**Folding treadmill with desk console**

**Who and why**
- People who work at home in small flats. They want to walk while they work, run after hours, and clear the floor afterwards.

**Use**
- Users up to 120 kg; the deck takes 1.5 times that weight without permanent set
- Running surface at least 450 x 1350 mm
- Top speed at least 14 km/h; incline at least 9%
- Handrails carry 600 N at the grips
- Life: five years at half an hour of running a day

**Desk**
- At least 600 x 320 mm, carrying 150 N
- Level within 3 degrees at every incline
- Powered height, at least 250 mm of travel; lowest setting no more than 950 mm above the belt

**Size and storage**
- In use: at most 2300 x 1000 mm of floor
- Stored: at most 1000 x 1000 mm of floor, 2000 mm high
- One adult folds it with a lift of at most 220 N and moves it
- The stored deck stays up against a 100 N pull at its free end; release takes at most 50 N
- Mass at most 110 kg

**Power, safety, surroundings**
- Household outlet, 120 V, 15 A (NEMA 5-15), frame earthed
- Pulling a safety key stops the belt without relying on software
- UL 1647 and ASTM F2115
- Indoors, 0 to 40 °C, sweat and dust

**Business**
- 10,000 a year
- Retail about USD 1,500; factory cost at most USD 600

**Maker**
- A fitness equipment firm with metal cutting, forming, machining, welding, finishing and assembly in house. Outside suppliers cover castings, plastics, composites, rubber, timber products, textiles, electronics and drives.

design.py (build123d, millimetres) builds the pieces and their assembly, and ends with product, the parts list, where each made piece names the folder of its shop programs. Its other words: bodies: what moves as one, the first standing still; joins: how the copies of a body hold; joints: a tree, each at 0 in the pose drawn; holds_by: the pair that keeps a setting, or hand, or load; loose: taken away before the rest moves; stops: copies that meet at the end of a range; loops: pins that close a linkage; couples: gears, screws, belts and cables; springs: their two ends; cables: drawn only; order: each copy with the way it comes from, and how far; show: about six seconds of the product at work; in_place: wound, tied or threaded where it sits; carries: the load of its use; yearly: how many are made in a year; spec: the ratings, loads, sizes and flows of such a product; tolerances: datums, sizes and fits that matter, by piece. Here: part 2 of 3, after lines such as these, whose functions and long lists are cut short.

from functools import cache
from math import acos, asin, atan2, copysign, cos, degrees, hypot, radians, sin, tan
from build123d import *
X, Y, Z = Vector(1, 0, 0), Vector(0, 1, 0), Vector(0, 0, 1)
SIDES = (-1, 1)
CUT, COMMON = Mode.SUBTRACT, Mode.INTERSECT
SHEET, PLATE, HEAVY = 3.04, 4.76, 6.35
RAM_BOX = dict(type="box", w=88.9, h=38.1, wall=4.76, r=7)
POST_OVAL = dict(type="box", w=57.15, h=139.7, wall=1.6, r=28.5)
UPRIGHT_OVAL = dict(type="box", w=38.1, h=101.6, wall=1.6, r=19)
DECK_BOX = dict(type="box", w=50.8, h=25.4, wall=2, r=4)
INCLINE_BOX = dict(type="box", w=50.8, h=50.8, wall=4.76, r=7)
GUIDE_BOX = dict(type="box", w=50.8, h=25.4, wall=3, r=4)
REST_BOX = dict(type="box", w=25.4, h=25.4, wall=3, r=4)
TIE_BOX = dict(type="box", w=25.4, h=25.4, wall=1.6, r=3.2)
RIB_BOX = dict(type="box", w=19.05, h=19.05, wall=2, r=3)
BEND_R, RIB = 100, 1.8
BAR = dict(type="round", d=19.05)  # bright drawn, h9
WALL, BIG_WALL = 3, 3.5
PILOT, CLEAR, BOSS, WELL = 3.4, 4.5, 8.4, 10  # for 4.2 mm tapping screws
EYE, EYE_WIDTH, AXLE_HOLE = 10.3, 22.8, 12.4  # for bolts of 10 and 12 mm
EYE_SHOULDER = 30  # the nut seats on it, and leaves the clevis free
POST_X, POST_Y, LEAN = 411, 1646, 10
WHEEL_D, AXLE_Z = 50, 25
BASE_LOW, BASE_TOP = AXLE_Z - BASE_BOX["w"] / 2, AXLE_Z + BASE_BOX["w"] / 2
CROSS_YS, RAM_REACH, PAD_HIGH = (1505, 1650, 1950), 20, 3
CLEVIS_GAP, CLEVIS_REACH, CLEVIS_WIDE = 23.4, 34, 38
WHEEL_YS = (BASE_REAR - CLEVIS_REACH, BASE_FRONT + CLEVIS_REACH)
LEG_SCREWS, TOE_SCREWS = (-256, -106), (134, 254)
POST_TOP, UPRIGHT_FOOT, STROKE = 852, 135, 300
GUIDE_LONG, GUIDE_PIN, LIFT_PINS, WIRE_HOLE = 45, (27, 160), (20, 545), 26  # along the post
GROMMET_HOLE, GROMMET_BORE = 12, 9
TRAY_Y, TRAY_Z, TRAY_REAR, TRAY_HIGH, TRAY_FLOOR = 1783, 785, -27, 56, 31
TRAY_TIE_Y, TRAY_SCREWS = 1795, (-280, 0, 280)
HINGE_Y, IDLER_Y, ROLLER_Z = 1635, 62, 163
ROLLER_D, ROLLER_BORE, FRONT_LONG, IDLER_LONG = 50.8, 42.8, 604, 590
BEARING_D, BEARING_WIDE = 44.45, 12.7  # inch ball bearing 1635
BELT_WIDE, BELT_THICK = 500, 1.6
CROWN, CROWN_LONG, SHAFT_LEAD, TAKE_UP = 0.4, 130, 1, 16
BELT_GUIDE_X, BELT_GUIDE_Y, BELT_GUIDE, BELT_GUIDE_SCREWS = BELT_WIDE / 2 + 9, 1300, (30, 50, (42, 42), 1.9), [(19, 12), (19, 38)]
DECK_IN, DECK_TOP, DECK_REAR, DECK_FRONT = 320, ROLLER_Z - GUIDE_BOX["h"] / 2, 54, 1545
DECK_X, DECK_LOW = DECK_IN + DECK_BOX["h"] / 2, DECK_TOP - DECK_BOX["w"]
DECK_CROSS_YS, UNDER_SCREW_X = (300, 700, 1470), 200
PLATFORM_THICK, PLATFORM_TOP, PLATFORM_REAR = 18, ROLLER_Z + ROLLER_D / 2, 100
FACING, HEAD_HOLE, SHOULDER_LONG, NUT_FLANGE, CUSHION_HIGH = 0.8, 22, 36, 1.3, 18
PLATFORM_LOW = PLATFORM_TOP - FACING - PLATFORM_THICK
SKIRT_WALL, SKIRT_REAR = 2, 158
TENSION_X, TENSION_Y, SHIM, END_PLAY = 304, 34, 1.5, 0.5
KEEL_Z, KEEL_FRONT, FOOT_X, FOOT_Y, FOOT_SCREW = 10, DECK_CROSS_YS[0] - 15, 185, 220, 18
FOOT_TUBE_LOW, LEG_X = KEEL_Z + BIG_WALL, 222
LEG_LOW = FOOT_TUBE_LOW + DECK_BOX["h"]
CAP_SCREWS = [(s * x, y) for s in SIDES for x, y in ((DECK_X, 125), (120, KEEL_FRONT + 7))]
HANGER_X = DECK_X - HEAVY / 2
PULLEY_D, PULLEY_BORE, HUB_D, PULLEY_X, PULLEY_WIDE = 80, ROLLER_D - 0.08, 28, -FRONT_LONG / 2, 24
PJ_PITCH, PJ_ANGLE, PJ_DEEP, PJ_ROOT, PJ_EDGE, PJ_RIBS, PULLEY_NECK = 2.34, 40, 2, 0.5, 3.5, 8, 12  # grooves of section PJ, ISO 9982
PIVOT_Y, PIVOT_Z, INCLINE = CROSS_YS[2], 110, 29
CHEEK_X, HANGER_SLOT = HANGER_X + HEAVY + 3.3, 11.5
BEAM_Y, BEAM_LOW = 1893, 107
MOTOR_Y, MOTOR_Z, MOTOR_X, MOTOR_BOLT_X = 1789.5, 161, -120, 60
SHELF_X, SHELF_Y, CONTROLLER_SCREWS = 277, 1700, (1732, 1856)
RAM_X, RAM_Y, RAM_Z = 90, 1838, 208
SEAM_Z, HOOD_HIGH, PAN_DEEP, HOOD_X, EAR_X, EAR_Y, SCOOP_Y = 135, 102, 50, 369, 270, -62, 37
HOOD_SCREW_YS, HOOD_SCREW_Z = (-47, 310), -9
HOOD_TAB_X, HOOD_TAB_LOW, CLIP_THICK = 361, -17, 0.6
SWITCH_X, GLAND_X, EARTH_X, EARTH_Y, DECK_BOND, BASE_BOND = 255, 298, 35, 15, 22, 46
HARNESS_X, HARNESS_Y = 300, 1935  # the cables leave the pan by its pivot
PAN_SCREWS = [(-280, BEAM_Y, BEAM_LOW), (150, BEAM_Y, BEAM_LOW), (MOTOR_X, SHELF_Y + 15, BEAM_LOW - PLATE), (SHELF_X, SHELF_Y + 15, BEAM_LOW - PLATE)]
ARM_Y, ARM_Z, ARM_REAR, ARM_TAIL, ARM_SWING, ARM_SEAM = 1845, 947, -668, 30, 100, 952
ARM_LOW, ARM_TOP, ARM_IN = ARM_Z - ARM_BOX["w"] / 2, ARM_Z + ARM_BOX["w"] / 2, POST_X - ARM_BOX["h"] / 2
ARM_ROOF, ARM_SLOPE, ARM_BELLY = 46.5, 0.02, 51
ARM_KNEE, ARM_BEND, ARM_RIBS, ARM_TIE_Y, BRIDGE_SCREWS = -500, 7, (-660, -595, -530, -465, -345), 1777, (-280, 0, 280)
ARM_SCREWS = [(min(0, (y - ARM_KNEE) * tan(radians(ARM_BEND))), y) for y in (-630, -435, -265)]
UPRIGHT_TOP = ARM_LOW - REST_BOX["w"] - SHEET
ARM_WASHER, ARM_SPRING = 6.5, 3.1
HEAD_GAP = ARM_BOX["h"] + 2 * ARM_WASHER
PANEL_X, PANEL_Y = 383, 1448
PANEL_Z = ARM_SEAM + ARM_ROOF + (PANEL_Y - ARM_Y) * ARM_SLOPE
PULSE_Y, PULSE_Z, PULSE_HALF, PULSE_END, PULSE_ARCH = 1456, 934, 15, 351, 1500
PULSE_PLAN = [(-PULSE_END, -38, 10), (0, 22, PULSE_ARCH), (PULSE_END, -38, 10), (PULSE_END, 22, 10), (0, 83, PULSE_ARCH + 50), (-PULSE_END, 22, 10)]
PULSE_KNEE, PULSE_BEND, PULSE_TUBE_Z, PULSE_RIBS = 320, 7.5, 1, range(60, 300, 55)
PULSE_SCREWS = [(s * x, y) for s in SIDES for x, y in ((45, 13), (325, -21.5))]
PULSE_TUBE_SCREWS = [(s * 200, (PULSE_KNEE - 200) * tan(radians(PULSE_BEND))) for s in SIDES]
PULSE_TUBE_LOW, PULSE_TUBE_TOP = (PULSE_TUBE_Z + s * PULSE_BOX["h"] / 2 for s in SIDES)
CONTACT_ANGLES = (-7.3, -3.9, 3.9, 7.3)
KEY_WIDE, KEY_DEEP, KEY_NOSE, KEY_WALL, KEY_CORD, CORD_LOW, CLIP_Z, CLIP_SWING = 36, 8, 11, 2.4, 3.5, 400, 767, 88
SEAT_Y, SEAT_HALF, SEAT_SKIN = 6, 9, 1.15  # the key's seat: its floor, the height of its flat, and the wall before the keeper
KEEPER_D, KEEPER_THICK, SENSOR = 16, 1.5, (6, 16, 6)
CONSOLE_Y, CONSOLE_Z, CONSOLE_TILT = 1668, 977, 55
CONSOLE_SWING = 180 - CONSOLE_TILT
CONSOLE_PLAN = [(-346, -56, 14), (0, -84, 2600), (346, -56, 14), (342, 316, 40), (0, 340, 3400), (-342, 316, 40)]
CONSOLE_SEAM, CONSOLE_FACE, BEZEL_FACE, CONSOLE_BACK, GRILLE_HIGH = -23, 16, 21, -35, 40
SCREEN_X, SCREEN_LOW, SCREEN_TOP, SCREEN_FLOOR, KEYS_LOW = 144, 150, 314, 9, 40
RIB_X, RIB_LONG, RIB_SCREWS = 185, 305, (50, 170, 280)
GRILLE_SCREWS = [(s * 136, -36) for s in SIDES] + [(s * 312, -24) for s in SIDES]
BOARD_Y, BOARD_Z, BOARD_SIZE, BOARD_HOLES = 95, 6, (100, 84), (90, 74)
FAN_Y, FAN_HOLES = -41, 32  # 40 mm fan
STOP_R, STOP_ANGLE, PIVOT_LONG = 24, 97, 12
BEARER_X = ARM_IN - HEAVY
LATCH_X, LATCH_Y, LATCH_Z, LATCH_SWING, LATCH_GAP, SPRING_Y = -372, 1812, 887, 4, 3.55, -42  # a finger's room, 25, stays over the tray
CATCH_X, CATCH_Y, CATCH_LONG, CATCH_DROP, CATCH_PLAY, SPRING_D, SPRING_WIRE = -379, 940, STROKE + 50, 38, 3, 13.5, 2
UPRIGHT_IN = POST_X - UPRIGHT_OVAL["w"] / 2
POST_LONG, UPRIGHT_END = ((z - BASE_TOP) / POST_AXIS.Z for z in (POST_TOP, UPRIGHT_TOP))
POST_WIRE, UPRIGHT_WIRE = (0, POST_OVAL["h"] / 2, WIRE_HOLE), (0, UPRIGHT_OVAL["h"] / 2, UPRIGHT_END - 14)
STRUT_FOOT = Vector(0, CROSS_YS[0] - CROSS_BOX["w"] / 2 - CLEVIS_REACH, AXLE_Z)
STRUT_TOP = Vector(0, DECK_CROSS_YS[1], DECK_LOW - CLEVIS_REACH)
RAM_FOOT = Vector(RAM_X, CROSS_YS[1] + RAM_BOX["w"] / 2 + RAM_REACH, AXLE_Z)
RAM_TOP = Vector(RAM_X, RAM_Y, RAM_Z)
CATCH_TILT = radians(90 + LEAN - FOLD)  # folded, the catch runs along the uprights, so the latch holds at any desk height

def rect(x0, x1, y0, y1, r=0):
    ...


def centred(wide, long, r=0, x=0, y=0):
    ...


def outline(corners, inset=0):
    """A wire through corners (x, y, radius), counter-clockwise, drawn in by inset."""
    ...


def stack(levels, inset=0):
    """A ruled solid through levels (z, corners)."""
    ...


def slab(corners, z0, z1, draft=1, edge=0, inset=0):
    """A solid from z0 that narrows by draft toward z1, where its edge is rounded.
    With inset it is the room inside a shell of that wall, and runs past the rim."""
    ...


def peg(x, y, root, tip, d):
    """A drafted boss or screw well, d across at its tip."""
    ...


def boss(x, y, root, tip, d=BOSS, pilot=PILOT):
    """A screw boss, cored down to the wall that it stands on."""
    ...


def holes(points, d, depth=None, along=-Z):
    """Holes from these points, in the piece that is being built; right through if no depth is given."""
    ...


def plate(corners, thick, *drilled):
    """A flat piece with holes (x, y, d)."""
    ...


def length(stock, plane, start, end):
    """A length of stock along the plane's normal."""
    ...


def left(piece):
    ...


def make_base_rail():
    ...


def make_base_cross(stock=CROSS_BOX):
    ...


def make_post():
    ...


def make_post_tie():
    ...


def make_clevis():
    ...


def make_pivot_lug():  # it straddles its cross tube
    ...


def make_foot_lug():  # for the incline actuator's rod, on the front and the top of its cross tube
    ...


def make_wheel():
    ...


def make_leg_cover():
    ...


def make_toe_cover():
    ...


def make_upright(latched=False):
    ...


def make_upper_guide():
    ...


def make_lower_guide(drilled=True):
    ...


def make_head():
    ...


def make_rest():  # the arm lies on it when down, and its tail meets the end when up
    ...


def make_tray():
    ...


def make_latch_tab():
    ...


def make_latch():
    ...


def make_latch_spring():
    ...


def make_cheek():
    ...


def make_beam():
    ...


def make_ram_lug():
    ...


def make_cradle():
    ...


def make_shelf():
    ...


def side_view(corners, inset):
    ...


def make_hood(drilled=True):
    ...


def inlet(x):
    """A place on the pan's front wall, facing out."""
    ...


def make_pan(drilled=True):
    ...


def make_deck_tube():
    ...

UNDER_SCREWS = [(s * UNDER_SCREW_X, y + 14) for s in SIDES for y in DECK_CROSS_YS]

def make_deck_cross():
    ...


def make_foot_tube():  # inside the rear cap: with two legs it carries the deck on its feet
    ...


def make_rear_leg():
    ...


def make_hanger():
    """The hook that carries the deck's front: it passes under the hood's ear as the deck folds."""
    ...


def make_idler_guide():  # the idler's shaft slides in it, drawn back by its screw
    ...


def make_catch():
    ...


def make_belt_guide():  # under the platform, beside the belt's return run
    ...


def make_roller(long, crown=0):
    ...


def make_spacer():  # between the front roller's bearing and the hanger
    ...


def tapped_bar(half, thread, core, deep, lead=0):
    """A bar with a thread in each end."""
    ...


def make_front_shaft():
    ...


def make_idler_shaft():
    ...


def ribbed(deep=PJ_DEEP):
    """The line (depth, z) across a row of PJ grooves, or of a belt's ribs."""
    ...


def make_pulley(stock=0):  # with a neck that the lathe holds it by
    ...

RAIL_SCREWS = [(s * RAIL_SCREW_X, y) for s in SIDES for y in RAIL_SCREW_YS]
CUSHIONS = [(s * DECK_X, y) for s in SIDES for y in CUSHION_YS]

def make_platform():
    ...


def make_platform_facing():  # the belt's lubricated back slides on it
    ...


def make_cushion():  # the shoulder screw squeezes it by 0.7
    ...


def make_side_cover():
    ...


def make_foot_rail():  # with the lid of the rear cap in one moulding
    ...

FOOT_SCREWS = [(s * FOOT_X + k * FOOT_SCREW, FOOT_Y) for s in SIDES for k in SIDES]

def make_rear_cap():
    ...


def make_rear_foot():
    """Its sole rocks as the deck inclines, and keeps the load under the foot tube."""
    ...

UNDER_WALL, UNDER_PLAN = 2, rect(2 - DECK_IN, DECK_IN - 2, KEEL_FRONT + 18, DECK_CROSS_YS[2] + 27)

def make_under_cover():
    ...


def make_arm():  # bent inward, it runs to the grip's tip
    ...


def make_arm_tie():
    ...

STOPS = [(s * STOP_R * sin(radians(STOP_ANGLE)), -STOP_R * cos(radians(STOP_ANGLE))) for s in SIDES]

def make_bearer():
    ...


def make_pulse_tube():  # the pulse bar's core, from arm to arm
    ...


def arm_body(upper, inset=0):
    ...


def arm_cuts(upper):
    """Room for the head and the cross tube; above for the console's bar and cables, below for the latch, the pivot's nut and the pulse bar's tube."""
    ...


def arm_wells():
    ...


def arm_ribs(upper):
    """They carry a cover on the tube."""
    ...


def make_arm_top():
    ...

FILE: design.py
def make_arm_bottom():
    with BuildPart() as cover:
        add(arm_body(False))
        add([arm_body(False, WALL), *arm_cuts(False)], mode=CUT)
        add([peg(x, y, -60, ARM_LOW - ARM_SEAM, WELL + 5) & arm_body(False, WALL - 0.5) for x, y in ARM_SCREWS] + arm_ribs(False))
        add(arm_wells(), mode=CUT)
        holes(ARM_SCREWS, CLEAR)
    return cover.part

@cache
def bridge_body(inset=0):
    ledge = [(-343, 52, 8), (343, 52, 8), (343, 92, 14), (0, 104, 4000), (-343, 92, 14)]
    return slab(rect(-352, 352, -21, 108, 5), 0, 34, 2, 5, inset).fuse(slab(ledge, 30, 60, 8, 7, inset)).clean()


def bridge_cuts():
    return [slab(centred(20, 29, 0, s * 350), -1, ARM_TOP + 2 - ARM_SEAM) for s in SIDES]


def make_bridge():
    with BuildPart() as cover:
        add(bridge_body())
        add([bridge_body(WALL), *bridge_cuts()], mode=CUT)
        add([boss(x, 0, 32, ARM_TOP - ARM_SEAM) for x in BRIDGE_SCREWS])
    return cover.part


def key_nose(inset=0):
    """What the key sits on: a flat between two ramps of 45 degrees, which shed it whichever way its cord pulls."""
    y, far = SEAT_Y + SEAT_HALF * tan(radians(1)), 2 * PULSE_HALF
    half = [(y + far, SEAT_HALF + far), (y, SEAT_HALF)]
    return side_view(half + [(SEAT_Y, 0)] + [(y, -z) for y, z in half[::-1]], inset)


@cache
def pulse_body(way, inset=0):
    half = KEY_WIDE / 2 + 2
    recess = slab([(-half - 4, -6), (half + 4, -6), (half - 1, 20), (1 - half, 20)], way * (PULSE_HALF + 1), -way, 2, inset=-inset)
    return slab(PULSE_PLAN, 0, way * PULSE_HALF, 3, 8, inset).cut(recess.cut(key_nose(inset)))


def pulse_cuts(way):
    """Room for the tube and the leads at each end, and the keeper's pocket."""
    pocket = Solid.make_cylinder(KEEPER_D / 2 + 0.15, WALL, Plane.ZX.offset(SEAT_Y + SEAT_SKIN))
    return [slab(centred(20, 32, 0, s * PULSE_END, -2), -way, way * 0.5 + (PULSE_TUBE_TOP if way > 0 else PULSE_TUBE_LOW)) for s in SIDES] + [pocket]


def pulse_ribs(way):
    """They cradle the tube, and leave room for the leads behind it."""
    cradle = lambda x: slab(centred(6, 32, 0, x, (PULSE_KNEE - abs(x)) * tan(radians(PULSE_BEND)) - 2.5), 0, PULSE_TUBE_TOP if way > 0 else PULSE_TUBE_LOW)
    return [(slab(centred(RIB, 200, x=s * x), way * PULSE_HALF, way * 5) & pulse_body(way, WALL / 2)).cut(cradle(s * x)) for s in SIDES for x in PULSE_RIBS]


PULSE_WELLS = [(x, y, 0) for x, y in PULSE_SCREWS] + [(x, y, PULSE_TUBE_LOW) for x, y in PULSE_TUBE_SCREWS]
CONTACTS = [Pos(0, -PULSE_ARCH) * Rot(0, 0, a) * Pos(0, PULSE_ARCH + 29, PULSE_HALF) for a in CONTACT_ANGLES]
CONTACT_LEADS = [(place * Pos(0, -9)).position for place in CONTACTS]
SENSOR_Y = SEAT_Y + SEAT_SKIN + KEEPER_THICK + SENSOR[1] / 2


def pulse_wells():
    return [peg(x, y, -PULSE_HALF - 1, z - 2.5, WELL) for x, y, z in PULSE_WELLS]


def make_pulse_bar():
    with BuildPart() as bar:
        add(pulse_body(-1))
        add([pulse_body(-1, WALL), *pulse_cuts(-1)], mode=CUT)
        add([peg(x, y, 2 - PULSE_HALF, z, WELL + 5) & slab(PULSE_PLAN, 0, -PULSE_HALF, 3, 8, 1) for x, y, z in PULSE_WELLS] + pulse_ribs(-1))
        add([slab(centred(8, 2, y=SENSOR_Y + y), 2 - PULSE_HALF, -SENSOR[2] / 2) for y in (1.5, 6.5)])  # under the key's sensor
        add(pulse_wells(), mode=CUT)
        holes(PULSE_WELLS, CLEAR)
    return bar.part


def make_pulse_cover():
    with BuildPart() as cover:
        add(pulse_body(1))
        add([pulse_body(1, WALL), *pulse_cuts(1)], mode=CUT)
        add([boss(x, y, PULSE_HALF - 2, 0) for x, y in PULSE_SCREWS] + pulse_ribs(1))
        holes(CONTACT_LEADS, 5, 5)
    return cover.part


def make_contact():
    return plate(centred(84, 28, 4), 0.46)


KEY = Location(Plane((0, SEAT_Y + KEY_DEEP, 0), x_dir=X, z_dir=-Y))  # on the pulse bar


def key_body(inset=0):
    half, long = PULSE_HALF + 4, KEY_DEEP + KEY_NOSE
    return slab(centred(KEY_WIDE, 50), 0, long, inset=inset) & side_view([(-half - 0.3, -9), (half + 0.3, -9), (half - 0.5, long, 13), (0.5 - half, long, 13)], inset)


def key_cuts():
    """Short jaws that flare with the ramps of the seat."""
    half = SEAT_HALF + 0.2
    return side_view([(-half - KEY_DEEP - 1, -1), (half + KEY_DEEP + 1, -1), (half, KEY_DEEP), (-half, KEY_DEEP)], 0) & slab(centred(KEY_WIDE + 4, 50), -1, KEY_DEEP + 1, 3)


def make_key():
    roof = KEY_DEEP + KEY_NOSE - KEY_WALL
    with BuildPart() as key:
        add(key_body())
        add([key_body(KEY_WALL), key_cuts()], mode=CUT)
        add(peg(0, 0, roof + 0.5, KEY_DEEP, 15.5) & key_body(1))
        holes([(0, 0, KEY_DEEP)], 12.2, 3, Z)  # the magnet's seat
        add(peg(0, 0, KEY_DEEP, roof, 10.2), mode=CUT)  # for the cord's knot
        holes([(0, KEY_CORD)], 2.4)
    return key.part


CLIP_TONGUE = [(15, 5.2), (-7, 2.5), (-11.5, 5.2)]  # its underside, from the root over the pinch to the lip


def clip_gap():
    """The waistband's room under the tongue."""
    return side_view([(15, -1), *CLIP_TONGUE, (-11.5, -1)], 0) & slab(centred(13.4, 40), -1, 8)


def make_clip():
    """A frame with a springy tongue: the waistband slides in under its raised lip."""
    tongue = [(18.5, 2), (18.3, 7, 2), *[(y, z + 1.8) for y, z in CLIP_TONGUE], *CLIP_TONGUE[::-1], (15, 2)]
    with BuildPart() as clip:
        add(slab(centred(24, 38, 2), 0, 3))
        add(slab(rect(-8, 8, -12.5, 15), -1, 4, 0), mode=CUT)
        add(side_view(tongue, 0) & slab(centred(13, 40), 0, 8))
        holes([(0, -15.7)], 2.4)
    return clip.part


# ---- Console

def make_console_bar():
    return tapped_bar(BEARER_X - 2, 8, 6.8, 15)


def make_console_rib():
    with BuildPart() as tube:
        add(length(RIB_BOX, Plane.ZX, -12, RIB_LONG - 12))
        holes([(0, y, 0) for y in RIB_SCREWS], CLEAR)
    return tube.part


def make_stop_collar():
    half = STOP_R * sin(radians(STOP_ANGLE - CONSOLE_SWING / 2)) - 5
    with BuildPart() as collar:
        with BuildSketch():
            Circle(14.5)
            with Locations((0, -15)):
                RectangleRounded(2 * half, 28, 3)
            Circle(BAR["d"] / 2 + 0.15, mode=CUT)
        extrude(amount=SHEET)
    return collar.part


def keypad_plan(gap):
    x = SCREEN_X - 3 - max(gap, 0)
    return [(2 - x, KEYS_LOW + 6 + gap, 24), (0, KEYS_LOW - 4 + gap, 700), (x - 2, KEYS_LOW + 6 + gap, 24), (x, SCREEN_LOW - gap), (-x, SCREEN_LOW - gap)]

@cache
def console_body(inset=0):
    bezel = [(-172, 2, 35), (0, -12, 700), (172, 2, 35), (172, 320, 5), (0, 326, 3400), (-172, 320, 5)]
    pocket = stack([(CONSOLE_FACE + 5, [(204, 16, 5), (331, 16, 8), (328, 305, 26), (212, 312, 5)]), (-16, [(232, 19, 5), (327, 19, 8), (324, 297, 24), (238, 302, 5)])], -inset)
    screen = slab(rect(-SCREEN_X, SCREEN_X, SCREEN_LOW, SCREEN_TOP, 8), BEZEL_FACE + 0.5, SCREEN_FLOOR, 25, inset=-inset)
    pocket = pocket.fuse(Solid.extrude(pocket.faces().sort_by(Axis.Z)[0], Z * -inset)) if inset else pocket
    body = slab(CONSOLE_PLAN, CONSOLE_SEAM, CONSOLE_FACE, 2, 5, inset).fuse(slab(bezel, CONSOLE_FACE - 1, BEZEL_FACE, 10, inset=inset))
    return body.cut(pocket, left(pocket), screen, slab(keypad_plan(-3), BEZEL_FACE + 0.5, BEZEL_FACE - 1.5, 10, inset=-inset)).clean()


def console_cuts():
    return [slab(centred(24, 23, 0, s * 344), CONSOLE_SEAM - 1, 11) for s in SIDES]


RIB_HOLES = [(s * RIB_X, y) for s in SIDES for y in RIB_SCREWS]
BOARD_SCREWS = [(s * BOARD_HOLES[0] / 2, BOARD_Y + k * BOARD_HOLES[1] / 2) for s in SIDES for k in SIDES]
FAN_SCREWS = [(s * FAN_HOLES / 2, FAN_Y + s * FAN_HOLES / 2) for s in SIDES]

def make_console():
    under = CONSOLE_FACE - WALL
    with BuildPart() as shell:
        add(console_body())
        add([console_body(WALL), *console_cuts()], mode=CUT)
        add([boss(x, y, under + 1, -BAR["d"] / 2) for x, y in RIB_HOLES])
        add([boss(x, y, BEZEL_FACE - WALL, BOARD_Z, 6, 2.3) for x, y in BOARD_SCREWS])
        add([peg(x, y, under + 1, under - 5, 6) for x, y in FAN_SCREWS])
        holes(FAN_SCREWS, 2.3)
        holes(GRILLE_SCREWS, CLEAR)
        holes([(0, FAN_Y)], 36)
        holes([(70, BOARD_Y), (0, SCREEN_LOW + 40)], 16)  # for the leads of key panel and display
        add([slab(rect(s * 158 - 16, s * 158 + 16, 65, 66.6), BEZEL_FACE + 0.2, BEZEL_FACE - 0.7, 10) for s in SIDES], mode=CUT)  # the bezel's seams
        add([slab(centred(2.4, 30, 0, s * 174, 333), CONSOLE_FACE + 1, CONSOLE_SEAM - 1, 0.8).cut(slab(CONSOLE_PLAN, CONSOLE_SEAM, CONSOLE_FACE, 2, 5, 0.7)) for s in SIDES], mode=CUT)  # they run on over the top
    return shell.part


@cache
def back_body(inset=0):
    return slab(CONSOLE_PLAN, CONSOLE_SEAM, CONSOLE_BACK, 3, 7, inset)


RIB_LOW = -BAR["d"] / 2 - RIB_BOX["w"]


def back_wells():
    return [peg(x, y, CONSOLE_BACK - 1, RIB_LOW - 2.7, 9) for x, y in RIB_HOLES]


def make_console_back():
    with BuildPart() as back:
        add(back_body())
        add(back_body(WALL), mode=CUT)
        add([peg(x, y, CONSOLE_BACK + 1, RIB_LOW, 14) for x, y in RIB_HOLES])
        add([slab(rect(x0, x1, y - 1, y + 1), CONSOLE_BACK + 1, CONSOLE_SEAM - 1) for y in (140, 230) for x0, x1 in ((-325, -200), (-170, 170), (200, 325))])
        add(back_wells(), mode=CUT)
        holes(RIB_HOLES, CLEAR)
        with BuildSketch(Plane.XY.offset(CONSOLE_BACK)), Locations((0, FAN_Y)), GridLocations(9, 0, 11, 1):
            SlotOverall(30, 4, rotation=90)  # the fan's inlet
        extrude(amount=WALL, mode=CUT)
    return back.part


GRILLE_PLAN = [(-334, -50, 10), (0, -78, 2600), (334, -50, 10), (334, 12, 8), (177, 12, 5), (158, -12, 30), (0, -18, 700), (-158, -12, 30), (-177, 12, 5), (-334, 12, 8)]


@cache
def grille_body(inset=0):
    return slab(GRILLE_PLAN, 0, GRILLE_HIGH, 2, 0, inset)


def make_grille():
    with BuildPart() as grille:
        add(grille_body())
        add(grille_body(WALL), mode=CUT)
        with BuildSketch(Plane.XY.offset(GRILLE_HIGH)):
            with Locations((0, -31)), GridLocations(0, 5.5, 1, 15):
                Rectangle(680, 2.5)
            add(Face(outline(GRILLE_PLAN, 6)), mode=COMMON)
            with Locations(*[(x, 0) for x in (-136, -55, 55, 136)]):
                Rectangle(3, 200, mode=CUT)
        extrude(amount=-WALL, mode=CUT)
        add([boss(x, y, GRILLE_HIGH - WALL, 0) for x, y in GRILLE_SCREWS])
    return grille.part


def make_board():
    return plate(centred(*BOARD_SIZE, 3), 1.6, *[(x, y - BOARD_Y, 3.2) for x, y in BOARD_SCREWS])


# ---- Bought parts

def turned(*steps, bore=0):
    """Round steps (d, z0, z1)."""
    with BuildPart() as piece:
        for d, z0, z1 in steps:
            with Locations((0, 0, (z0 + z1) / 2)):
                Cylinder(d / 2, z1 - z0)
        if bore:
            Hole(bore / 2)
    return piece.part


def hexagon(flats, z0, z1):
    return Solid.extrude(Face(Wire.make_polygon([Vector(flats / 3 ** 0.5, 0, z0).rotate(Axis.Z, a) for a in range(0, 360, 60)])), Z * (z1 - z0))


def make_tapping(d, long):
    with BuildPart() as screw:
        with BuildSketch(Plane.XZ):
            Polygon((0, -long), (0.1 * d, -long), (d / 2, 0.8 * d - long), (d / 2, 0), (0.95 * d, 0), (0.95 * d, 0.48 * d), (0.62 * d, 0.83 * d), (0, 0.83 * d), align=None)
        revolve()
        with Locations((0, 0, 0.83 * d)):
            Box(d, 0.2 * d, 0.7 * d, mode=CUT)
            Box(0.2 * d, d, 0.7 * d, mode=CUT)
    return screw.part


def make_machine_screw():
    with BuildPart() as screw:
        add(turned((4, -10, 0), (8, 0, 3.1)))
        fillet(screw.edges().sort_by(Axis.Z)[-1], 1.5)
    return screw.part


def make_cap_screw(d, long):
    head, key = {5: (8.5, 4), 6: (10, 5), 8: (13, 6)}[d]
    return turned((d, -long, 0), (head, 0, d)) - hexagon(key, 0.45 * d, d)


def make_shoulder_screw(d, long, thread, thread_long, head, high):
    return turned((thread, -long - thread_long, -long), (d, -long, 0), (head, 0, high)) - hexagon(d / 2, high / 2, high)


def make_button_bolt(d, long, head, high):
    with BuildPart() as bolt:
        add(turned((d, -long, 0), (head, 0, high)))
        fillet(bolt.edges().sort_by(Axis.Z)[-1], high - 1.2)
        add(hexagon(8, 2, high), mode=CUT)
    return bolt.part


def make_nut(d, flats, high, collar):
    return (hexagon(flats, 0, high) + turned((flats - 1.2, high, collar))) - turned((d, -1, collar + 1))


def eye(z):
    return Solid.make_cylinder(11, EYE_WIDTH, Plane.YZ.offset(-EYE_WIDTH / 2)).moved(Pos(0, 0, z))


def make_strut_body(d, long, rod, gearbox=False):
    """The body of a gas spring or actuator, from its eye."""
    with BuildPart() as body:
        add([eye(0), turned((16, 0, 56), (d, 56 if gearbox else 25, long))])
        if gearbox:
            add(turned((60, -25, 25), (54, 25, 120)).moved(at((0, 0, 82), X)))
        holes([(0, 0, long)], rod + 0.2, long - (60 if gearbox else 30))
        holes([(0, 0, 0)], EYE, along=X)
    return body.part


def make_strut_rod(d, start, end):
    with BuildPart() as rod:
        add([eye(end), turned((d, start, end))])
        holes([(0, 0, end)], EYE, along=X)
    return rod.part


def make_lift_body():
    with BuildPart() as body:
        add([Solid.extrude(Face(outline(centred(50, 90, 8))).moved(Pos(0, 0, 10)), Z * 100), turned((28, 110, 520))])
        holes([(0, 0, 520)], 18.2, 380)
        holes([(0, 0, LIFT_PINS[0])], 8, along=X)
    return body.part


def make_lift_rod():
    with BuildPart() as rod:
        add(turned((18, 140, LIFT_PINS[1] + 12)))
        holes([(0, 0, LIFT_PINS[1])], 8, along=X)
    return rod.part


def make_motor():
    foot = BEAM_LOW - MOTOR_Z
    with BuildPart() as motor:
        add([part.moved(Rot(0, 90, 0)) for part in (turned((90, -120, 140)), turned((90, 140, 165), bore=86), turned((90, 165, 166)))])  # the can, and the fan's cowl
        holes([Vector(166, r, 0).rotate(Axis.X, a) for r, step in ((22, 30), (35, 18)) for a in range(0, 360, step)], 9, 2, -X)
        extrude(Face(outline(centred(160, 70, 4))).moved(Pos(0, 0, foot)), 16, dir=Z)
        holes([(s * MOTOR_BOLT_X, 0, foot) for s in SIDES], 8, 14, Z)
        holes([(150, 0, 0)], 17.2, 300, -X)
    return motor.part


def make_flywheel():
    """The motor's rotor: grooved hub, flywheel and shaft, and the fan that blows through the motor."""
    hub = PULLEY_X - MOTOR_X
    with BuildPart() as rotor:
        with BuildSketch(Plane.XZ):
            Polygon((0, hub), (HUB_D / 2, hub), *[(HUB_D / 2 - deep, hub + z) for deep, z in ribbed()], (HUB_D / 2, hub + 26), (0, hub + 26), align=None)
        revolve()
        add(turned((122, hub + 26, hub + 54), (17, hub + 54, 144), (30, 144, 162)))
        with PolarLocations(26, 7), Locations(Pos(0, 0, 153) * Rot(40, 0, 0)):
            Box(28, 20, 1.5)
    return rotor.part


def make_belt(r0, r1, span, thick, wide, ribs=()):
    """A belt round wheels at x = 0 and x = span; ribs: the line (depth, z) across its inside."""
    a = acos((r0 - r1) / span)

    def loop(grow, z=0):
        p, q = (Vector(x + (r + grow) * cos(a), (r + grow) * sin(a), z) for x, r in ((0, r0), (span, r1)))
        flip = lambda v: Vector(v.X, -v.Y, z)
        return Wire([Edge.make_line(q, p), Edge.make_three_point_arc(p, (-r0 - grow, 0, z), flip(p)), Edge.make_line(flip(p), flip(q)), Edge.make_three_point_arc(flip(q), (span + r1 + grow, 0, z), q)])
    with BuildPart() as belt:
        extrude(Face(loop(thick), [] if ribs else [loop(0)]), wide, dir=Z)
        if ribs:
            add(Solid.make_loft([loop(-deep, z) for deep, z in [(0, -1), *ribs, (0, wide + 1)]], ruled=True), mode=CUT)
    return belt.part


def make_plug():
    """NEMA 5-15P: two blades 12.7 apart and the earth pin."""
    with BuildPart() as plug:
        extrude(Face(outline(centred(26, 26, 6))), 32, dir=Z)
        add([plate(centred(1.5, 6.35, 0, s * 6.35, 4), 16).moved(Pos(0, 0, 32)) for s in SIDES] + [peg(0, -7.9, 32, 51, 4.4)])
    return plug.part


def make_grommet(stock, hole):
    """As it sits in an oval's nose: a flange outside and a lip inside."""
    ring = lambda d, z0: turned((d, z0, 1.5), bore=GROMMET_BORE).moved(at(hole, Y))
    tube = lambda wall: length(dict(stock, wall=wall), Plane.XY, 0, 2 * POST_LONG)
    return ring(GROMMET_HOLE, -4.2).fuse(ring(GROMMET_HOLE + 2, -4.2) - tube(stock["wall"]), ring(GROMMET_HOLE + 4, -2) - tube(9))


def make_hood_clip():
    """A spring nut, folded round the end of a hood's tab."""
    lean, low, top = tan(radians(3)), HOOD_TAB_LOW, -2
    fold = lambda t: [(HOOD_TAB_X - 0.2 - t, top + 1 - t), (HOOD_TAB_X - 0.2 - t, low - t), *[(HOOD_X - BIG_WALL - CLIP_THICK + t + z * lean, z) for z in (low - t, top + 1 - t)]]
    with BuildPart() as clip:
        extrude(Plane.XZ * Face(outline(fold(CLIP_THICK))), 5.5, both=True)
        extrude(Plane.XZ * Face(outline(fold(0))), 5.5, both=True, mode=CUT)
        holes([(HOOD_X, 0, HOOD_SCREW_Z)], 5, HOOD_X - HOOD_TAB_X, -X)
        holes([(HOOD_X, 0, HOOD_SCREW_Z)], 3.2, 15, -X)
    return clip.part


def make_controller():
    long = CONTROLLER_SCREWS[1] - CONTROLLER_SCREWS[0]
    with BuildPart() as unit:
        add(plate(centred(90, long + 16, 2), 3, (0, -long / 2, CLEAR), (0, long / 2, CLEAR)))
        extrude(Face(outline(centred(90, long - 20, 2))), 60, dir=Z)
    return unit.part


def at(point, axis=Z):
    """A place whose z is axis."""
    return Location(Plane(Vector(point), z_dir=axis))


def upright_plate(x, y, z):
    """A place for a plate that stands along the product."""
    return Location(Plane.YZ.shift_origin((0, y, z)).offset(x))


def aimed(start, end):
    return Location(Plane(start, x_dir=X, z_dir=end - start))


POSTS = [Pos(s * POST_X, POST_Y, BASE_TOP) * Rot(-LEAN, 0, 0) for s in SIDES]
HOOD, CONSOLE = Pos(0, HINGE_Y, SEAM_Z), Pos(0, CONSOLE_Y, CONSOLE_Z) * Rot(CONSOLE_TILT, 0, 0)
PULSE = Pos(0, PULSE_Y, PULSE_Z)
PLUG = Vector(150, 2005, 13)
EARTHS = [*[Pos(SHELF_X + s * EARTH_X, SHELF_Y + EARTH_Y, BEAM_LOW) * Rot(0, 0, 90 - 90 * s) for s in (1, -1)],  # the cord's earth, and the straps to deck and base
          *[Location(Plane((HANGER_X, y, z), x_dir=Y * way, z_dir=-X)) for y, z, way in ((HINGE_Y, ROLLER_Z - DECK_BOND, -1), (PIVOT_Y, PIVOT_Z - BASE_BOND, 1))]]
CLAMPS = [Vector(SHELF_X, SHELF_Y + 5.5, BEAM_LOW + 3.5), Vector(HARNESS_X + 25, BEAM_Y, BEAM_LOW + INCLINE_BOX["h"] + 3.5)]  # for the straps
STRUT_LONG, RAM_LONG = (STRUT_TOP - STRUT_FOOT).length, (RAM_TOP - RAM_FOOT).length

if __name__ == "__main__":
    base_rail, base_cross, post, clevis, pivot_lug, wheel = make_base_rail(), make_base_cross(), make_post(), make_clevis(), make_pivot_lug(), make_wheel()
    leg_cover, toe_cover, upper_guide, lower_guide, head, rest = make_leg_cover(), make_toe_cover(), make_upper_guide(), make_lower_guide(), make_head(), make_rest()
    cheek, ram_lug, deck_tube, deck_cross, hanger, idler_guide = make_cheek(), make_ram_lug(), make_deck_tube(), make_deck_cross(), make_hanger(), make_idler_guide()
    spacer, cushion, side_cover, foot_rail, rear_foot = make_spacer(), make_cushion(), make_side_cover(), make_foot_rail(), make_rear_foot()
    foot_lug, rear_leg, belt_guide = make_foot_lug(), make_rear_leg(), make_belt_guide()
    arm, bearer, arm_top, arm_bottom, contact = make_arm(), make_bearer(), make_arm_top(), make_arm_bottom(), make_contact()
    console_rib, stop_collar, lift_body, lift_rod, hood_clip = make_console_rib(), make_stop_collar(), make_lift_body(), make_lift_rod(), make_hood_clip()
    screw = {long: make_tapping(4.2, long) for long in (13, 16, 22, 38, 50, 55)}
    small_screw, platform_screw, machine_screw = make_tapping(2.9, 9.5), make_shoulder_screw(8, SHOULDER_LONG, 6, 16, 18, 4), make_machine_screw()
    eye_bolt, eye_nut, pivot_screw = make_shoulder_screw(10, EYE_SHOULDER, 8, 13, 16, 7), make_nut(8, 13, 6.8, 9.2), make_shoulder_screw(16, 10, 12, 18, 24, 11)
    hinge_screw = turned((12, -28, -10), (16, -10, 0)) + hexagon(24, 0, 6.5)  # a spanner reaches its low head, and it comes out between cheek and post
    nylon = {d: turned((out, 0, thick), bore=bore) for d, bore, out, thick in ((10, 10.5, 20, 2), (12, 13, 28, ARM_WASHER), (16, 17, 30, 3))}
    outer_ring = turned((BEARING_D, 0, BEARING_WIDE), bore=28.2) - turned((38.1, 3, BEARING_WIDE - 3))
    inner_ring = turned((28, 0, BEARING_WIDE), (38, 3.05, BEARING_WIDE - 3.05), bore=BAR["d"])  # with the row of balls as a ring
    bearings = [at((s * long / 2, y, ROLLER_Z), X * -s) for y, long in ((HINGE_Y, FRONT_LONG), (IDLER_Y, IDLER_LONG)) for s in SIDES]
    axles = [Vector(s * POST_X, y, AXLE_Z) for s in SIDES for y in WHEEL_YS]
    eyes, half = [*axles, STRUT_FOOT, RAM_FOOT, STRUT_TOP, RAM_TOP], CLEVIS_GAP / 2 + SHEET
    clevises = [(p, Y * copysign(1, p.Y - POST_Y)) for p in axles] + [(STRUT_FOOT, -Y), (STRUT_TOP, -Z)]
    arms = [Pos(s * POST_X, ARM_Y, ARM_SEAM) for s in SIDES]
    belt_guides = [Location(Plane((s * BELT_GUIDE_X, BELT_GUIDE_Y + s * BELT_GUIDE[1] / 2, PLATFORM_LOW), x_dir=X * s, z_dir=-Z)) for s in SIDES]
    tie_z, beam_z = ARM_TOP - TIE_BOX["h"] / 2, BEAM_LOW + INCLINE_BOX["h"] / 2
    motor_span = Vector(0, MOTOR_Y - HINGE_Y, MOTOR_Z - ROLLER_Z)
    assembly = Compound(children=[
        *[Pos(s * POST_X, POST_Y, AXLE_Z) * base_rail for s in SIDES],  # Base rail
        *[Pos(0, y, AXLE_Z) * base_cross for y in CROSS_YS[::2]],  # Base cross
        Pos(0, CROSS_YS[1], AXLE_Z) * make_base_cross(RAM_BOX),  # Ram cross-1
        *[place * post for place in POSTS],  # Post
        Pos(0, TRAY_TIE_Y, TRAY_Z + TRAY_FLOOR - TIE_BOX["h"] / 2) * make_post_tie(),  # Post tie-1
        *[aimed(p - way * CLEVIS_REACH, p) * clevis for p, way in clevises],  # Clevis
        *[upright_plate(s * DECK_X - HEAVY / 2, PIVOT_Y, PIVOT_Z) * pivot_lug for s in SIDES],  # Pivot lug
        *[upright_plate(RAM_X + s * (CLEVIS_GAP + SHEET) / 2 - SHEET / 2, RAM_FOOT.Y, AXLE_Z) * foot_lug for s in SIDES],  # Foot lug
        *[at(p, X) * wheel for p in axles],  # Wheel
        *[at(p + X * half, X) * eye_bolt for p in eyes],  # Eye bolt
        *[at(p + X * (half - EYE_SHOULDER), -X) * eye_nut for p in eyes],  # Eye nut
        *[Pos(s * POST_X, POST_Y, BASE_LOW) * Solid.make_cone(15, 12.6, PAD_HIGH, Plane.XY.reverse()) for s in SIDES],  # Base pad
        Pos(-POST_X, POST_Y, BASE_LOW) * left(leg_cover),  # Leg cover left-1
        Pos(POST_X, POST_Y, BASE_LOW) * leg_cover,  # Leg cover right-1
        Pos(-POST_X, POST_Y, BASE_LOW) * left(toe_cover),  # Toe cover left-1
        Pos(POST_X, POST_Y, BASE_LOW) * toe_cover,  # Toe cover right-1
        *[at((s * POST_X, POST_Y + y, BASE_LOW), -Z) * screw[50] for s in SIDES for y in LEG_SCREWS + TOE_SCREWS],  # Cover screw
        POSTS[0] * make_upright(latched=True),  # Upright left-1
        POSTS[1] * make_upright(),  # Upright right-1
        *[Pos(s * POST_X, ARM_Y, UPRIGHT_TOP) * head for s in SIDES],  # Head
        *[Pos(s * POST_X, ARM_Y, ARM_LOW - REST_BOX["w"] / 2) * rest for s in SIDES],  # Rest
        *[place * Pos(0, 0, POST_LONG) * upper_guide for place in POSTS],  # Upper guide
        *[place * Pos(0, 0, UPRIGHT_FOOT + WALL) * Rot(180, 0, 0) * lower_guide for place in POSTS],  # Lower guide
        *[place * at((0, *GUIDE_PIN), X) * turned((6, -22.5, 22.5)) for place in POSTS],  # Guide pin
        *[place * lift_body for place in POSTS],  # Lift actuator

        *[place * lift_rod for place in POSTS],  # Lift rod
        *[place * at((0, 0, LIFT_PINS[0]), X) * turned((8, -POST_OVAL["w"] / 2, POST_OVAL["w"] / 2)) for place in POSTS],  # Foot pin
        *[place * at((0, 0, LIFT_PINS[1]), X) * turned((8, -UPRIGHT_OVAL["w"] / 2, UPRIGHT_OVAL["w"] / 2)) for place in POSTS],  # Rod pin
        *[place * make_grommet(POST_OVAL, POST_WIRE) for place in POSTS],  # Post grommet
        POSTS[1] * make_grommet(UPRIGHT_OVAL, UPRIGHT_WIRE),  # Upright grommet-1
        Pos(0, TRAY_Y, TRAY_Z) * make_tray(),  # Tray-1
        *[Pos(x, TRAY_TIE_Y, TRAY_Z + TRAY_FLOOR + WALL) * screw[13] for x in TRAY_SCREWS],  # Tray screw

        Pos(LATCH_X, LATCH_Y, LATCH_Z + 5) * make_latch_tab(),  # Latch tab-1
        Pos(LATCH_X, LATCH_Y, LATCH_Z) * make_latch(),  # Latch-1
        at((LATCH_X, LATCH_Y, LATCH_Z), -Z) * make_shoulder_screw(8, 5, 6, 7, 13, 3.1),  # Latch screw-1
        at((LATCH_GAP - UPRIGHT_IN, LATCH_Y + SPRING_Y, LATCH_Z + PLATE / 2), -X) * make_latch_spring(),  # Latch spring-1
        *[upright_plate(s * (CHEEK_X + HEAVY / 2) - HEAVY / 2, HINGE_Y, ROLLER_Z) * cheek for s in SIDES],  # Cheek
        Pos(0, BEAM_Y, beam_z) * make_beam(),  # Beam-1
        *[upright_plate(RAM_X + s * (CLEVIS_GAP + SHEET) / 2 - SHEET / 2, RAM_Y, RAM_Z) * ram_lug for s in SIDES],  # Ram lug
        Pos(MOTOR_X, MOTOR_Y, BEAM_LOW - PLATE) * make_cradle(),  # Cradle-1
        Pos(SHELF_X, SHELF_Y, BEAM_LOW - PLATE) * make_shelf(),  # Shelf-1
        *[at((s * (CHEEK_X - 10), PIVOT_Y, PIVOT_Z), X * -s) * pivot_screw for s in SIDES],  # Pivot screw
        *[at((s * (CHEEK_X + HEAVY), PIVOT_Y, PIVOT_Z), X * s) * (hexagon(18, 0, 10.8) - turned((12, -1, 12))) for s in SIDES],  # Pivot nut
        *[at((s * (HANGER_X + HEAVY + 10), HINGE_Y, ROLLER_Z), X * s) * hinge_screw for s in SIDES],  # Hinge screw
        *[at((s * CHEEK_X, y, z), X * -s) * nylon[16] for y, z in ((PIVOT_Y, PIVOT_Z), (HINGE_Y, ROLLER_Z)) for s in SIDES],  # Hinge washer
        aimed(RAM_TOP, RAM_FOOT) * make_strut_body(32, 190, 20, gearbox=True),  # Incline actuator-1
        aimed(RAM_TOP, RAM_FOOT) * make_strut_rod(20, 62, RAM_LONG),  # Incline rod-1
        Pos(MOTOR_X, MOTOR_Y, MOTOR_Z) * make_motor(),  # Motor-1
        at((MOTOR_X, MOTOR_Y, MOTOR_Z), X) * make_flywheel(),  # Flywheel-1
        *[at((MOTOR_X + s * MOTOR_BOLT_X, MOTOR_Y, BEAM_LOW - PLATE), -Z) * turned((16, 0, 1.6), bore=8.4) for s in SIDES],  # Motor washer
        *[at((MOTOR_X + s * MOTOR_BOLT_X, MOTOR_Y, BEAM_LOW - PLATE - 1.6), -Z) * make_cap_screw(8, 16) for s in SIDES],  # Motor bolt
        Location(Plane((PULLEY_X + PJ_EDGE, HINGE_Y, ROLLER_Z), x_dir=motor_span, z_dir=X)) * make_belt(PULLEY_D / 2, HUB_D / 2, motor_span.length, 2, PJ_RIBS * PJ_PITCH, [(d, z - PJ_EDGE) for d, z in ribbed(1.7)]),  # Drive belt-1
        Pos(SHELF_X, sum(CONTROLLER_SCREWS) / 2, BEAM_LOW) * make_controller(),  # Controller-1
        *[Pos(SHELF_X, y, BEAM_LOW + 3) * machine_screw for y in CONTROLLER_SCREWS],  # Controller screw
        *[place * plate(rect(-14, 5, -5, 5, 4), 1.5, (0, 0, 5.3)) for place in EARTHS],  # Earth lug
        *[place * Pos(0, 0, 1.5) * make_cap_screw(5, 8) for place in EARTHS],  # Earth screw
        *[Pos(p) * (Box(14, 9, 7) - Rot(90, 0, 0) * Cylinder(1.25, 9)) for p in CLAMPS],  # Cable clamp
        HOOD * make_pan(),  # Pan-1
        *[at((x, y, z - WALL), -Z) * machine_screw for x, y, z in PAN_SCREWS],  # Pan screw
        HOOD * inlet(SWITCH_X).location * turned((20, -20, 0), (23, 0, 2), (16, 2, 5)),  # Power switch-1
        HOOD * inlet(SWITCH_X).location * Pos(0, 0, -BIG_WALL - 4) * make_nut(20, 24, 3.5, 4),  # Switch nut-1
        HOOD * inlet(GLAND_X).location * (turned((16, -8, 0), (15, 0, 25), (21, 7, 20), bore=8) + hexagon(19, 0, 3.5) - turned((8, -1, 5))),  # Cord gland-1
        HOOD * inlet(GLAND_X).location * Pos(0, 0, -BIG_WALL - 4) * make_nut(16, 20, 3.5, 4),  # Gland nut-1
        Location(Plane(PLUG, x_dir=-Y, z_dir=-X)) * make_plug(),  # Plug-1
        HOOD * make_hood(),  # Hood-1
        *[HOOD * Pos(0, y) * Rot(0, 0, 90 - 90 * s) * hood_clip for s in SIDES for y in HOOD_SCREW_YS],  # Hood clip
        *[HOOD * at((s * (HOOD_X - 0.35), y, HOOD_SCREW_Z), X * s) * screw[13] for s in SIDES for y in HOOD_SCREW_YS],  # Hood screw
        *[Pos(s * DECK_X, 0, (DECK_LOW + DECK_TOP) / 2) * deck_tube for s in SIDES],  # Deck tube
        *[Pos(0, y, DECK_LOW + DECK_BOX["h"] / 2) * deck_cross for y in (*DECK_CROSS_YS, FOOT_Y)],  # Deck cross
        *[Pos(s * LEG_X, FOOT_Y, LEG_LOW) * rear_leg for s in SIDES],  # Rear leg
        Pos(0, FOOT_Y, FOOT_TUBE_LOW + DECK_BOX["h"] / 2) * make_foot_tube(),  # Foot tube-1
        *[upright_plate(s * DECK_X - HEAVY / 2, HINGE_Y, ROLLER_Z) * hanger for s in SIDES],  # Hanger
        *[Pos(0, TENSION_Y + GUIDE_BOX["w"] / 2, ROLLER_Z) * Rot(0, 0, 90 - 90 * s) * idler_guide for s in SIDES],  # Idler guide
        Pos(SHEET / 2 - DECK_X, CATCH_Y, DECK_LOW - CATCH_DROP) * Rot(0, 0, 180) * Rot(degrees(CATCH_TILT), 0, 0) * make_catch(),  # Catch-1
        at((0, HINGE_Y, ROLLER_Z), X) * make_roller(FRONT_LONG),  # Front roller-1
        at((0, IDLER_Y, ROLLER_Z), X) * make_roller(IDLER_LONG, CROWN),  # Idler roller-1
        *[place * outer_ring for place in bearings],  # Bearing outer
        *[place * inner_ring for place in bearings],  # Bearing inner
        *[place * Rot(180, 0, 0) * spacer for place in bearings[:2]],  # Spacer
        *[place * turned((28, -SHIM, 0), bore=20) for place in bearings[2:]],  # Idler shim
        Pos(0, HINGE_Y, ROLLER_Z) * make_front_shaft(),  # Front shaft-1
        Pos(0, IDLER_Y, ROLLER_Z) * make_idler_shaft(),  # Idler shaft-1
        at((PULLEY_X, HINGE_Y, ROLLER_Z), X) * make_pulley(),  # Pulley-1
        *[at((s * TENSION_X, TENSION_Y, ROLLER_Z), -Y) * make_cap_screw(6, 60) for s in SIDES],  # Tension screw
        upright_plate(-BELT_WIDE / 2, IDLER_Y, ROLLER_Z) * make_belt(ROLLER_D / 2, ROLLER_D / 2, HINGE_Y - IDLER_Y, BELT_THICK, BELT_WIDE),  # Walking belt-1
        Pos() * left(side_cover),  # Side cover left-1
        Pos() * side_cover,  # Side cover right-1
        *[Pos(x, y, DECK_TOP + SKIRT_WALL) * cushion for x, y in CUSHIONS],  # Cushion
        Pos(0, 0, PLATFORM_LOW) * make_platform(),  # Platform-1
        Pos(0, 0, PLATFORM_TOP - FACING) * make_platform_facing(),  # Platform facing-1
        *[Pos(x, y, DECK_TOP) * turned((9, -14, 0), (13, 0, NUT_FLANGE), bore=6) for x, y in CUSHIONS],  # Rivet nut
        *[Pos(x, y, DECK_TOP + NUT_FLANGE + SHOULDER_LONG) * platform_screw for x, y in CUSHIONS],  # Platform screw
        *[place * belt_guide for place in belt_guides],  # Belt guide
        *[place * Pos(x, y, BELT_GUIDE[3]) * screw[16] for place in belt_guides for x, y in BELT_GUIDE_SCREWS],  # Guide screw
        Pos() * left(foot_rail),  # Foot rail left-1
        Pos() * foot_rail,  # Foot rail right-1
        *[at((x, y, PLATFORM_LOW), -Z) * screw[22] for x, y in RAIL_SCREWS],  # Rail screw
        Pos() * make_rear_cap(),  # Rear cap-1
        *[at((x, y, DECK_LOW - BIG_WALL), -Z) * screw[13] for x, y in CAP_SCREWS],  # Cap screw
        *[Pos(s * FOOT_X, FOOT_Y) * rear_foot for s in SIDES],  # Rear foot
        *[at((x, y, KEEL_Z - 4), -Z) * screw[16] for x, y in FOOT_SCREWS],  # Foot screw
        Pos(0, 0, DECK_LOW) * Rot(0, 180, 0) * make_under_cover(),  # Under cover-1
        *[at((x, y, DECK_LOW - UNDER_WALL), -Z) * screw[13] for x, y in UNDER_SCREWS],  # Under screw
        aimed(STRUT_TOP, STRUT_FOOT) * make_strut_body(22, 600, 10),  # Gas spring-1
        aimed(STRUT_TOP, STRUT_FOOT) * make_strut_rod(10, 195, STRUT_LONG),  # Gas rod-1
        *[Pos(s * POST_X, ARM_Y, ARM_Z) * Rot(0, 90 - 90 * s, 0) * arm for s in SIDES],  # Arm
        Pos(0, ARM_TIE_Y, tie_z) * make_arm_tie(),  # Arm tie-1
        *[upright_plate(s * (BEARER_X + HEAVY / 2) - HEAVY / 2, CONSOLE_Y, CONSOLE_Z) * bearer for s in SIDES],  # Bearer
        PULSE * Pos(0, 0, PULSE_TUBE_Z) * make_pulse_tube(),  # Pulse tube-1
        *[at((s * (POST_X + HEAD_GAP / 2 + SHEET), ARM_Y, ARM_Z), X * s) * make_button_bolt(12, 65, 21, 6.6) for s in SIDES],  # Arm bolt
        *[at((s * (POST_X - HEAD_GAP / 2 - SHEET), ARM_Y, ARM_Z), X * -s) * turned((25, 0, ARM_SPRING), bore=12.2) for s in SIDES],  # Arm disc spring
        *[at((s * (POST_X - HEAD_GAP / 2 - SHEET - ARM_SPRING), ARM_Y, ARM_Z), X * -s) * make_nut(12, 18, 10.8, 14.4) for s in SIDES],  # Arm nut
        *[at((s * POST_X + k * HEAD_GAP / 2, ARM_Y, ARM_Z), X * -k) * nylon[12] for s in SIDES for k in SIDES],  # Arm washer
        arms[0] * left(arm_top),  # Arm top left-1
        arms[1] * arm_top,  # Arm top right-1
        arms[0] * left(arm_bottom),  # Arm bottom left-1
        arms[1] * arm_bottom,  # Arm bottom right-1
        *[at((s * (POST_X + x), ARM_Y + y, ARM_LOW - WALL), -Z) * screw[55] for s in SIDES for x, y in ARM_SCREWS],  # Arm screw
        *[Pos(s * PANEL_X, PANEL_Y, PANEL_Z) * Rot(degrees(ARM_SLOPE), 0, 0) * plate(centred(31, 186, 3), 0.8) for s in SIDES],  # Arm keypad
        Pos(0, ARM_TIE_Y, ARM_SEAM) * make_bridge(),  # Bridge-1
        *[at((x, ARM_TIE_Y, ARM_TOP - TIE_BOX["h"]), -Z) * screw[38] for x in BRIDGE_SCREWS],  # Bridge screw
        PULSE * make_pulse_bar(),  # Pulse bar-1
        PULSE * make_pulse_cover(),  # Pulse cover-1
        *[PULSE * at((x, y, z - 2.5), -Z) * screw[13] for x, y, z in PULSE_WELLS],  # Pulse screw
        *[PULSE * place * contact for place in CONTACTS],  # Contact
        PULSE * at((0, SEAT_Y + SEAT_SKIN, 0), Y) * turned((KEEPER_D, 0, KEEPER_THICK)),  # Key keeper-1
        PULSE * Pos(0, SENSOR_Y) * Box(*SENSOR),  # Key sensor-1
        PULSE * KEY * make_key(),  # Key-1
        PULSE * KEY * Pos(0, 0, KEY_DEEP) * turned((12, 0, 3)),  # Key magnet-1
        Pos(0, PULSE_Y - 8, CLIP_Z) * Rot(90, 0, 0) * make_clip(),  # Clip-1
        CONSOLE * make_console_bar(),  # Console bar-1
        *[CONSOLE * Pos(s * RIB_X, 0, RIB_LOW + RIB_BOX["w"] / 2) * console_rib for s in SIDES],  # Console rib
        *[upright_plate(s * (BEARER_X - 2 - SHEET / 2) - SHEET / 2, CONSOLE_Y, CONSOLE_Z) * Rot(0, 0, -CONSOLE_SWING / 2) * stop_collar for s in SIDES],  # Stop collar

        *[at((s * BEARER_X, CONSOLE_Y + y, CONSOLE_Z + z), X * -s) * make_cap_screw(6, 6) for s in SIDES for y, z in STOPS],  # Stop screw
        *[at((s * BEARER_X, CONSOLE_Y, CONSOLE_Z), X * -s) * nylon[10] for s in SIDES],  # Friction washer
        *[at((s * ARM_IN, CONSOLE_Y, CONSOLE_Z), X * s) * turned((20, 0, PIVOT_LONG - 2 - HEAVY), bore=10.2) for s in SIDES],  # Disc spring
        *[at((s * (BEARER_X - 2 + PIVOT_LONG), CONSOLE_Y, CONSOLE_Z), X * s) * make_shoulder_screw(10, PIVOT_LONG, 8, 13, 16, 7) for s in SIDES],  # Console pivot
        CONSOLE * make_console(),  # Console-1
        CONSOLE * make_console_back(),  # Console back-1
        *[CONSOLE * at((x, y, RIB_LOW - 2.7), -Z) * screw[38] for x, y in RIB_HOLES],  # Console screw
        CONSOLE * Pos(0, 0, CONSOLE_FACE) * make_grille(),  # Grille-1
        *[CONSOLE * at((x, y, CONSOLE_FACE - WALL), -Z) * screw[16] for x, y in GRILLE_SCREWS],  # Grille screw

        CONSOLE * Pos(0, FAN_Y, CONSOLE_FACE) * plate(centred(40, 40, 3), 10, *[(x, y - FAN_Y, 3.4) for x, y in FAN_SCREWS]),  # Fan-1
        *[CONSOLE * Pos(x, y, CONSOLE_FACE + 10) * make_tapping(2.9, 19) for x, y in FAN_SCREWS],  # Fan screw
        CONSOLE * Pos(0, BOARD_Y, BOARD_Z) * Rot(0, 180, 0) * make_board(),  # Board-1
        *[CONSOLE * at((x, y, BOARD_Z - 1.6), -Z) * small_screw for x, y in BOARD_SCREWS],  # Board screw
        CONSOLE * Pos(0, 0, SCREEN_FLOOR) * plate(rect(8 - SCREEN_X, SCREEN_X - 8, SCREEN_LOW + 7, SCREEN_TOP - 7, 2), 4),  # Display-1
        CONSOLE * Pos(0, 0, BEZEL_FACE - 1.5) * plate(keypad_plan(2), 0.8),  # Keypad-1
    ])


def copies(name, *numbers):
    return [f"{name}-{k}" for k in numbers]


def each(name, count=2):
    return copies(name, *range(1, count + 1))


def handed(name):
    return [f"{name} left-1", f"{name} right-1"]


def put(what, way=Z, travel=80):
    return {"put": [what] if isinstance(what, str) else what, "from": way, "travel": travel}


def steered(what, *path):
    return {"put": [what] if isinstance(what, str) else what, "path": path}


def inward(what, travel=40, way=X):
    """The first half of the copies come from the left, the others from the right."""
    return [put(what[:len(what) // 2], -way, travel), put(what[len(what) // 2:], way, travel)]


def group(name, *steps):
    return {"group": name, "steps": list(steps)}


def joined(how, first, second):
    """Each of the first copies with each of the second."""
    return [[a, b, how] for a in first for b in second]


def paired(how, first, second):
    return [[a, b, how] for a, b in zip(first, second)]


def made(material, finish, *names):
    return {name: {"folder": name.lower().replace(" ", "_"), "material": material, "finish": finish} for name in names}


def bought(what, *names, **more):
    return {name: {"bought": what, **more} for name in names}


def thread(d, pitch, start, end, male=True):
    return {"male": male, "d": d, "pitch": pitch, "from": start, "to": end}


def screwed(what, its_thread, *names):
    return bought(what, *names, material="alloy steel 42CrMo4", finish="blackened steel", threads=[its_thread])


def shoulder(d, long, m, pitch, thread_long, *names):
    return screwed(f"shoulder screw {d} x {long}, M{m}, of ISO 7379 form, with thread lock", thread(m, pitch, [0, 0, -long], [0, 0, -long - thread_long]), *names)


def hinge(name, on, moves, point, axis=X, **more):
    return {"name": name, "type": "hinge", "on": on, "moves": moves, "at": point, "axis": axis, **more}


def roller_steps(name, first):
    rings = [[f"Bearing outer-{k}", f"Bearing inner-{k}"] for k in (first, first + 1)]
    return [{"put": [name]}, put(rings[0], -X, 20), put(rings[1], X, 20)]


def on(body, *points, place=Location()):
    return [(body, (place * Pos(Vector(p))).position) for p in points]
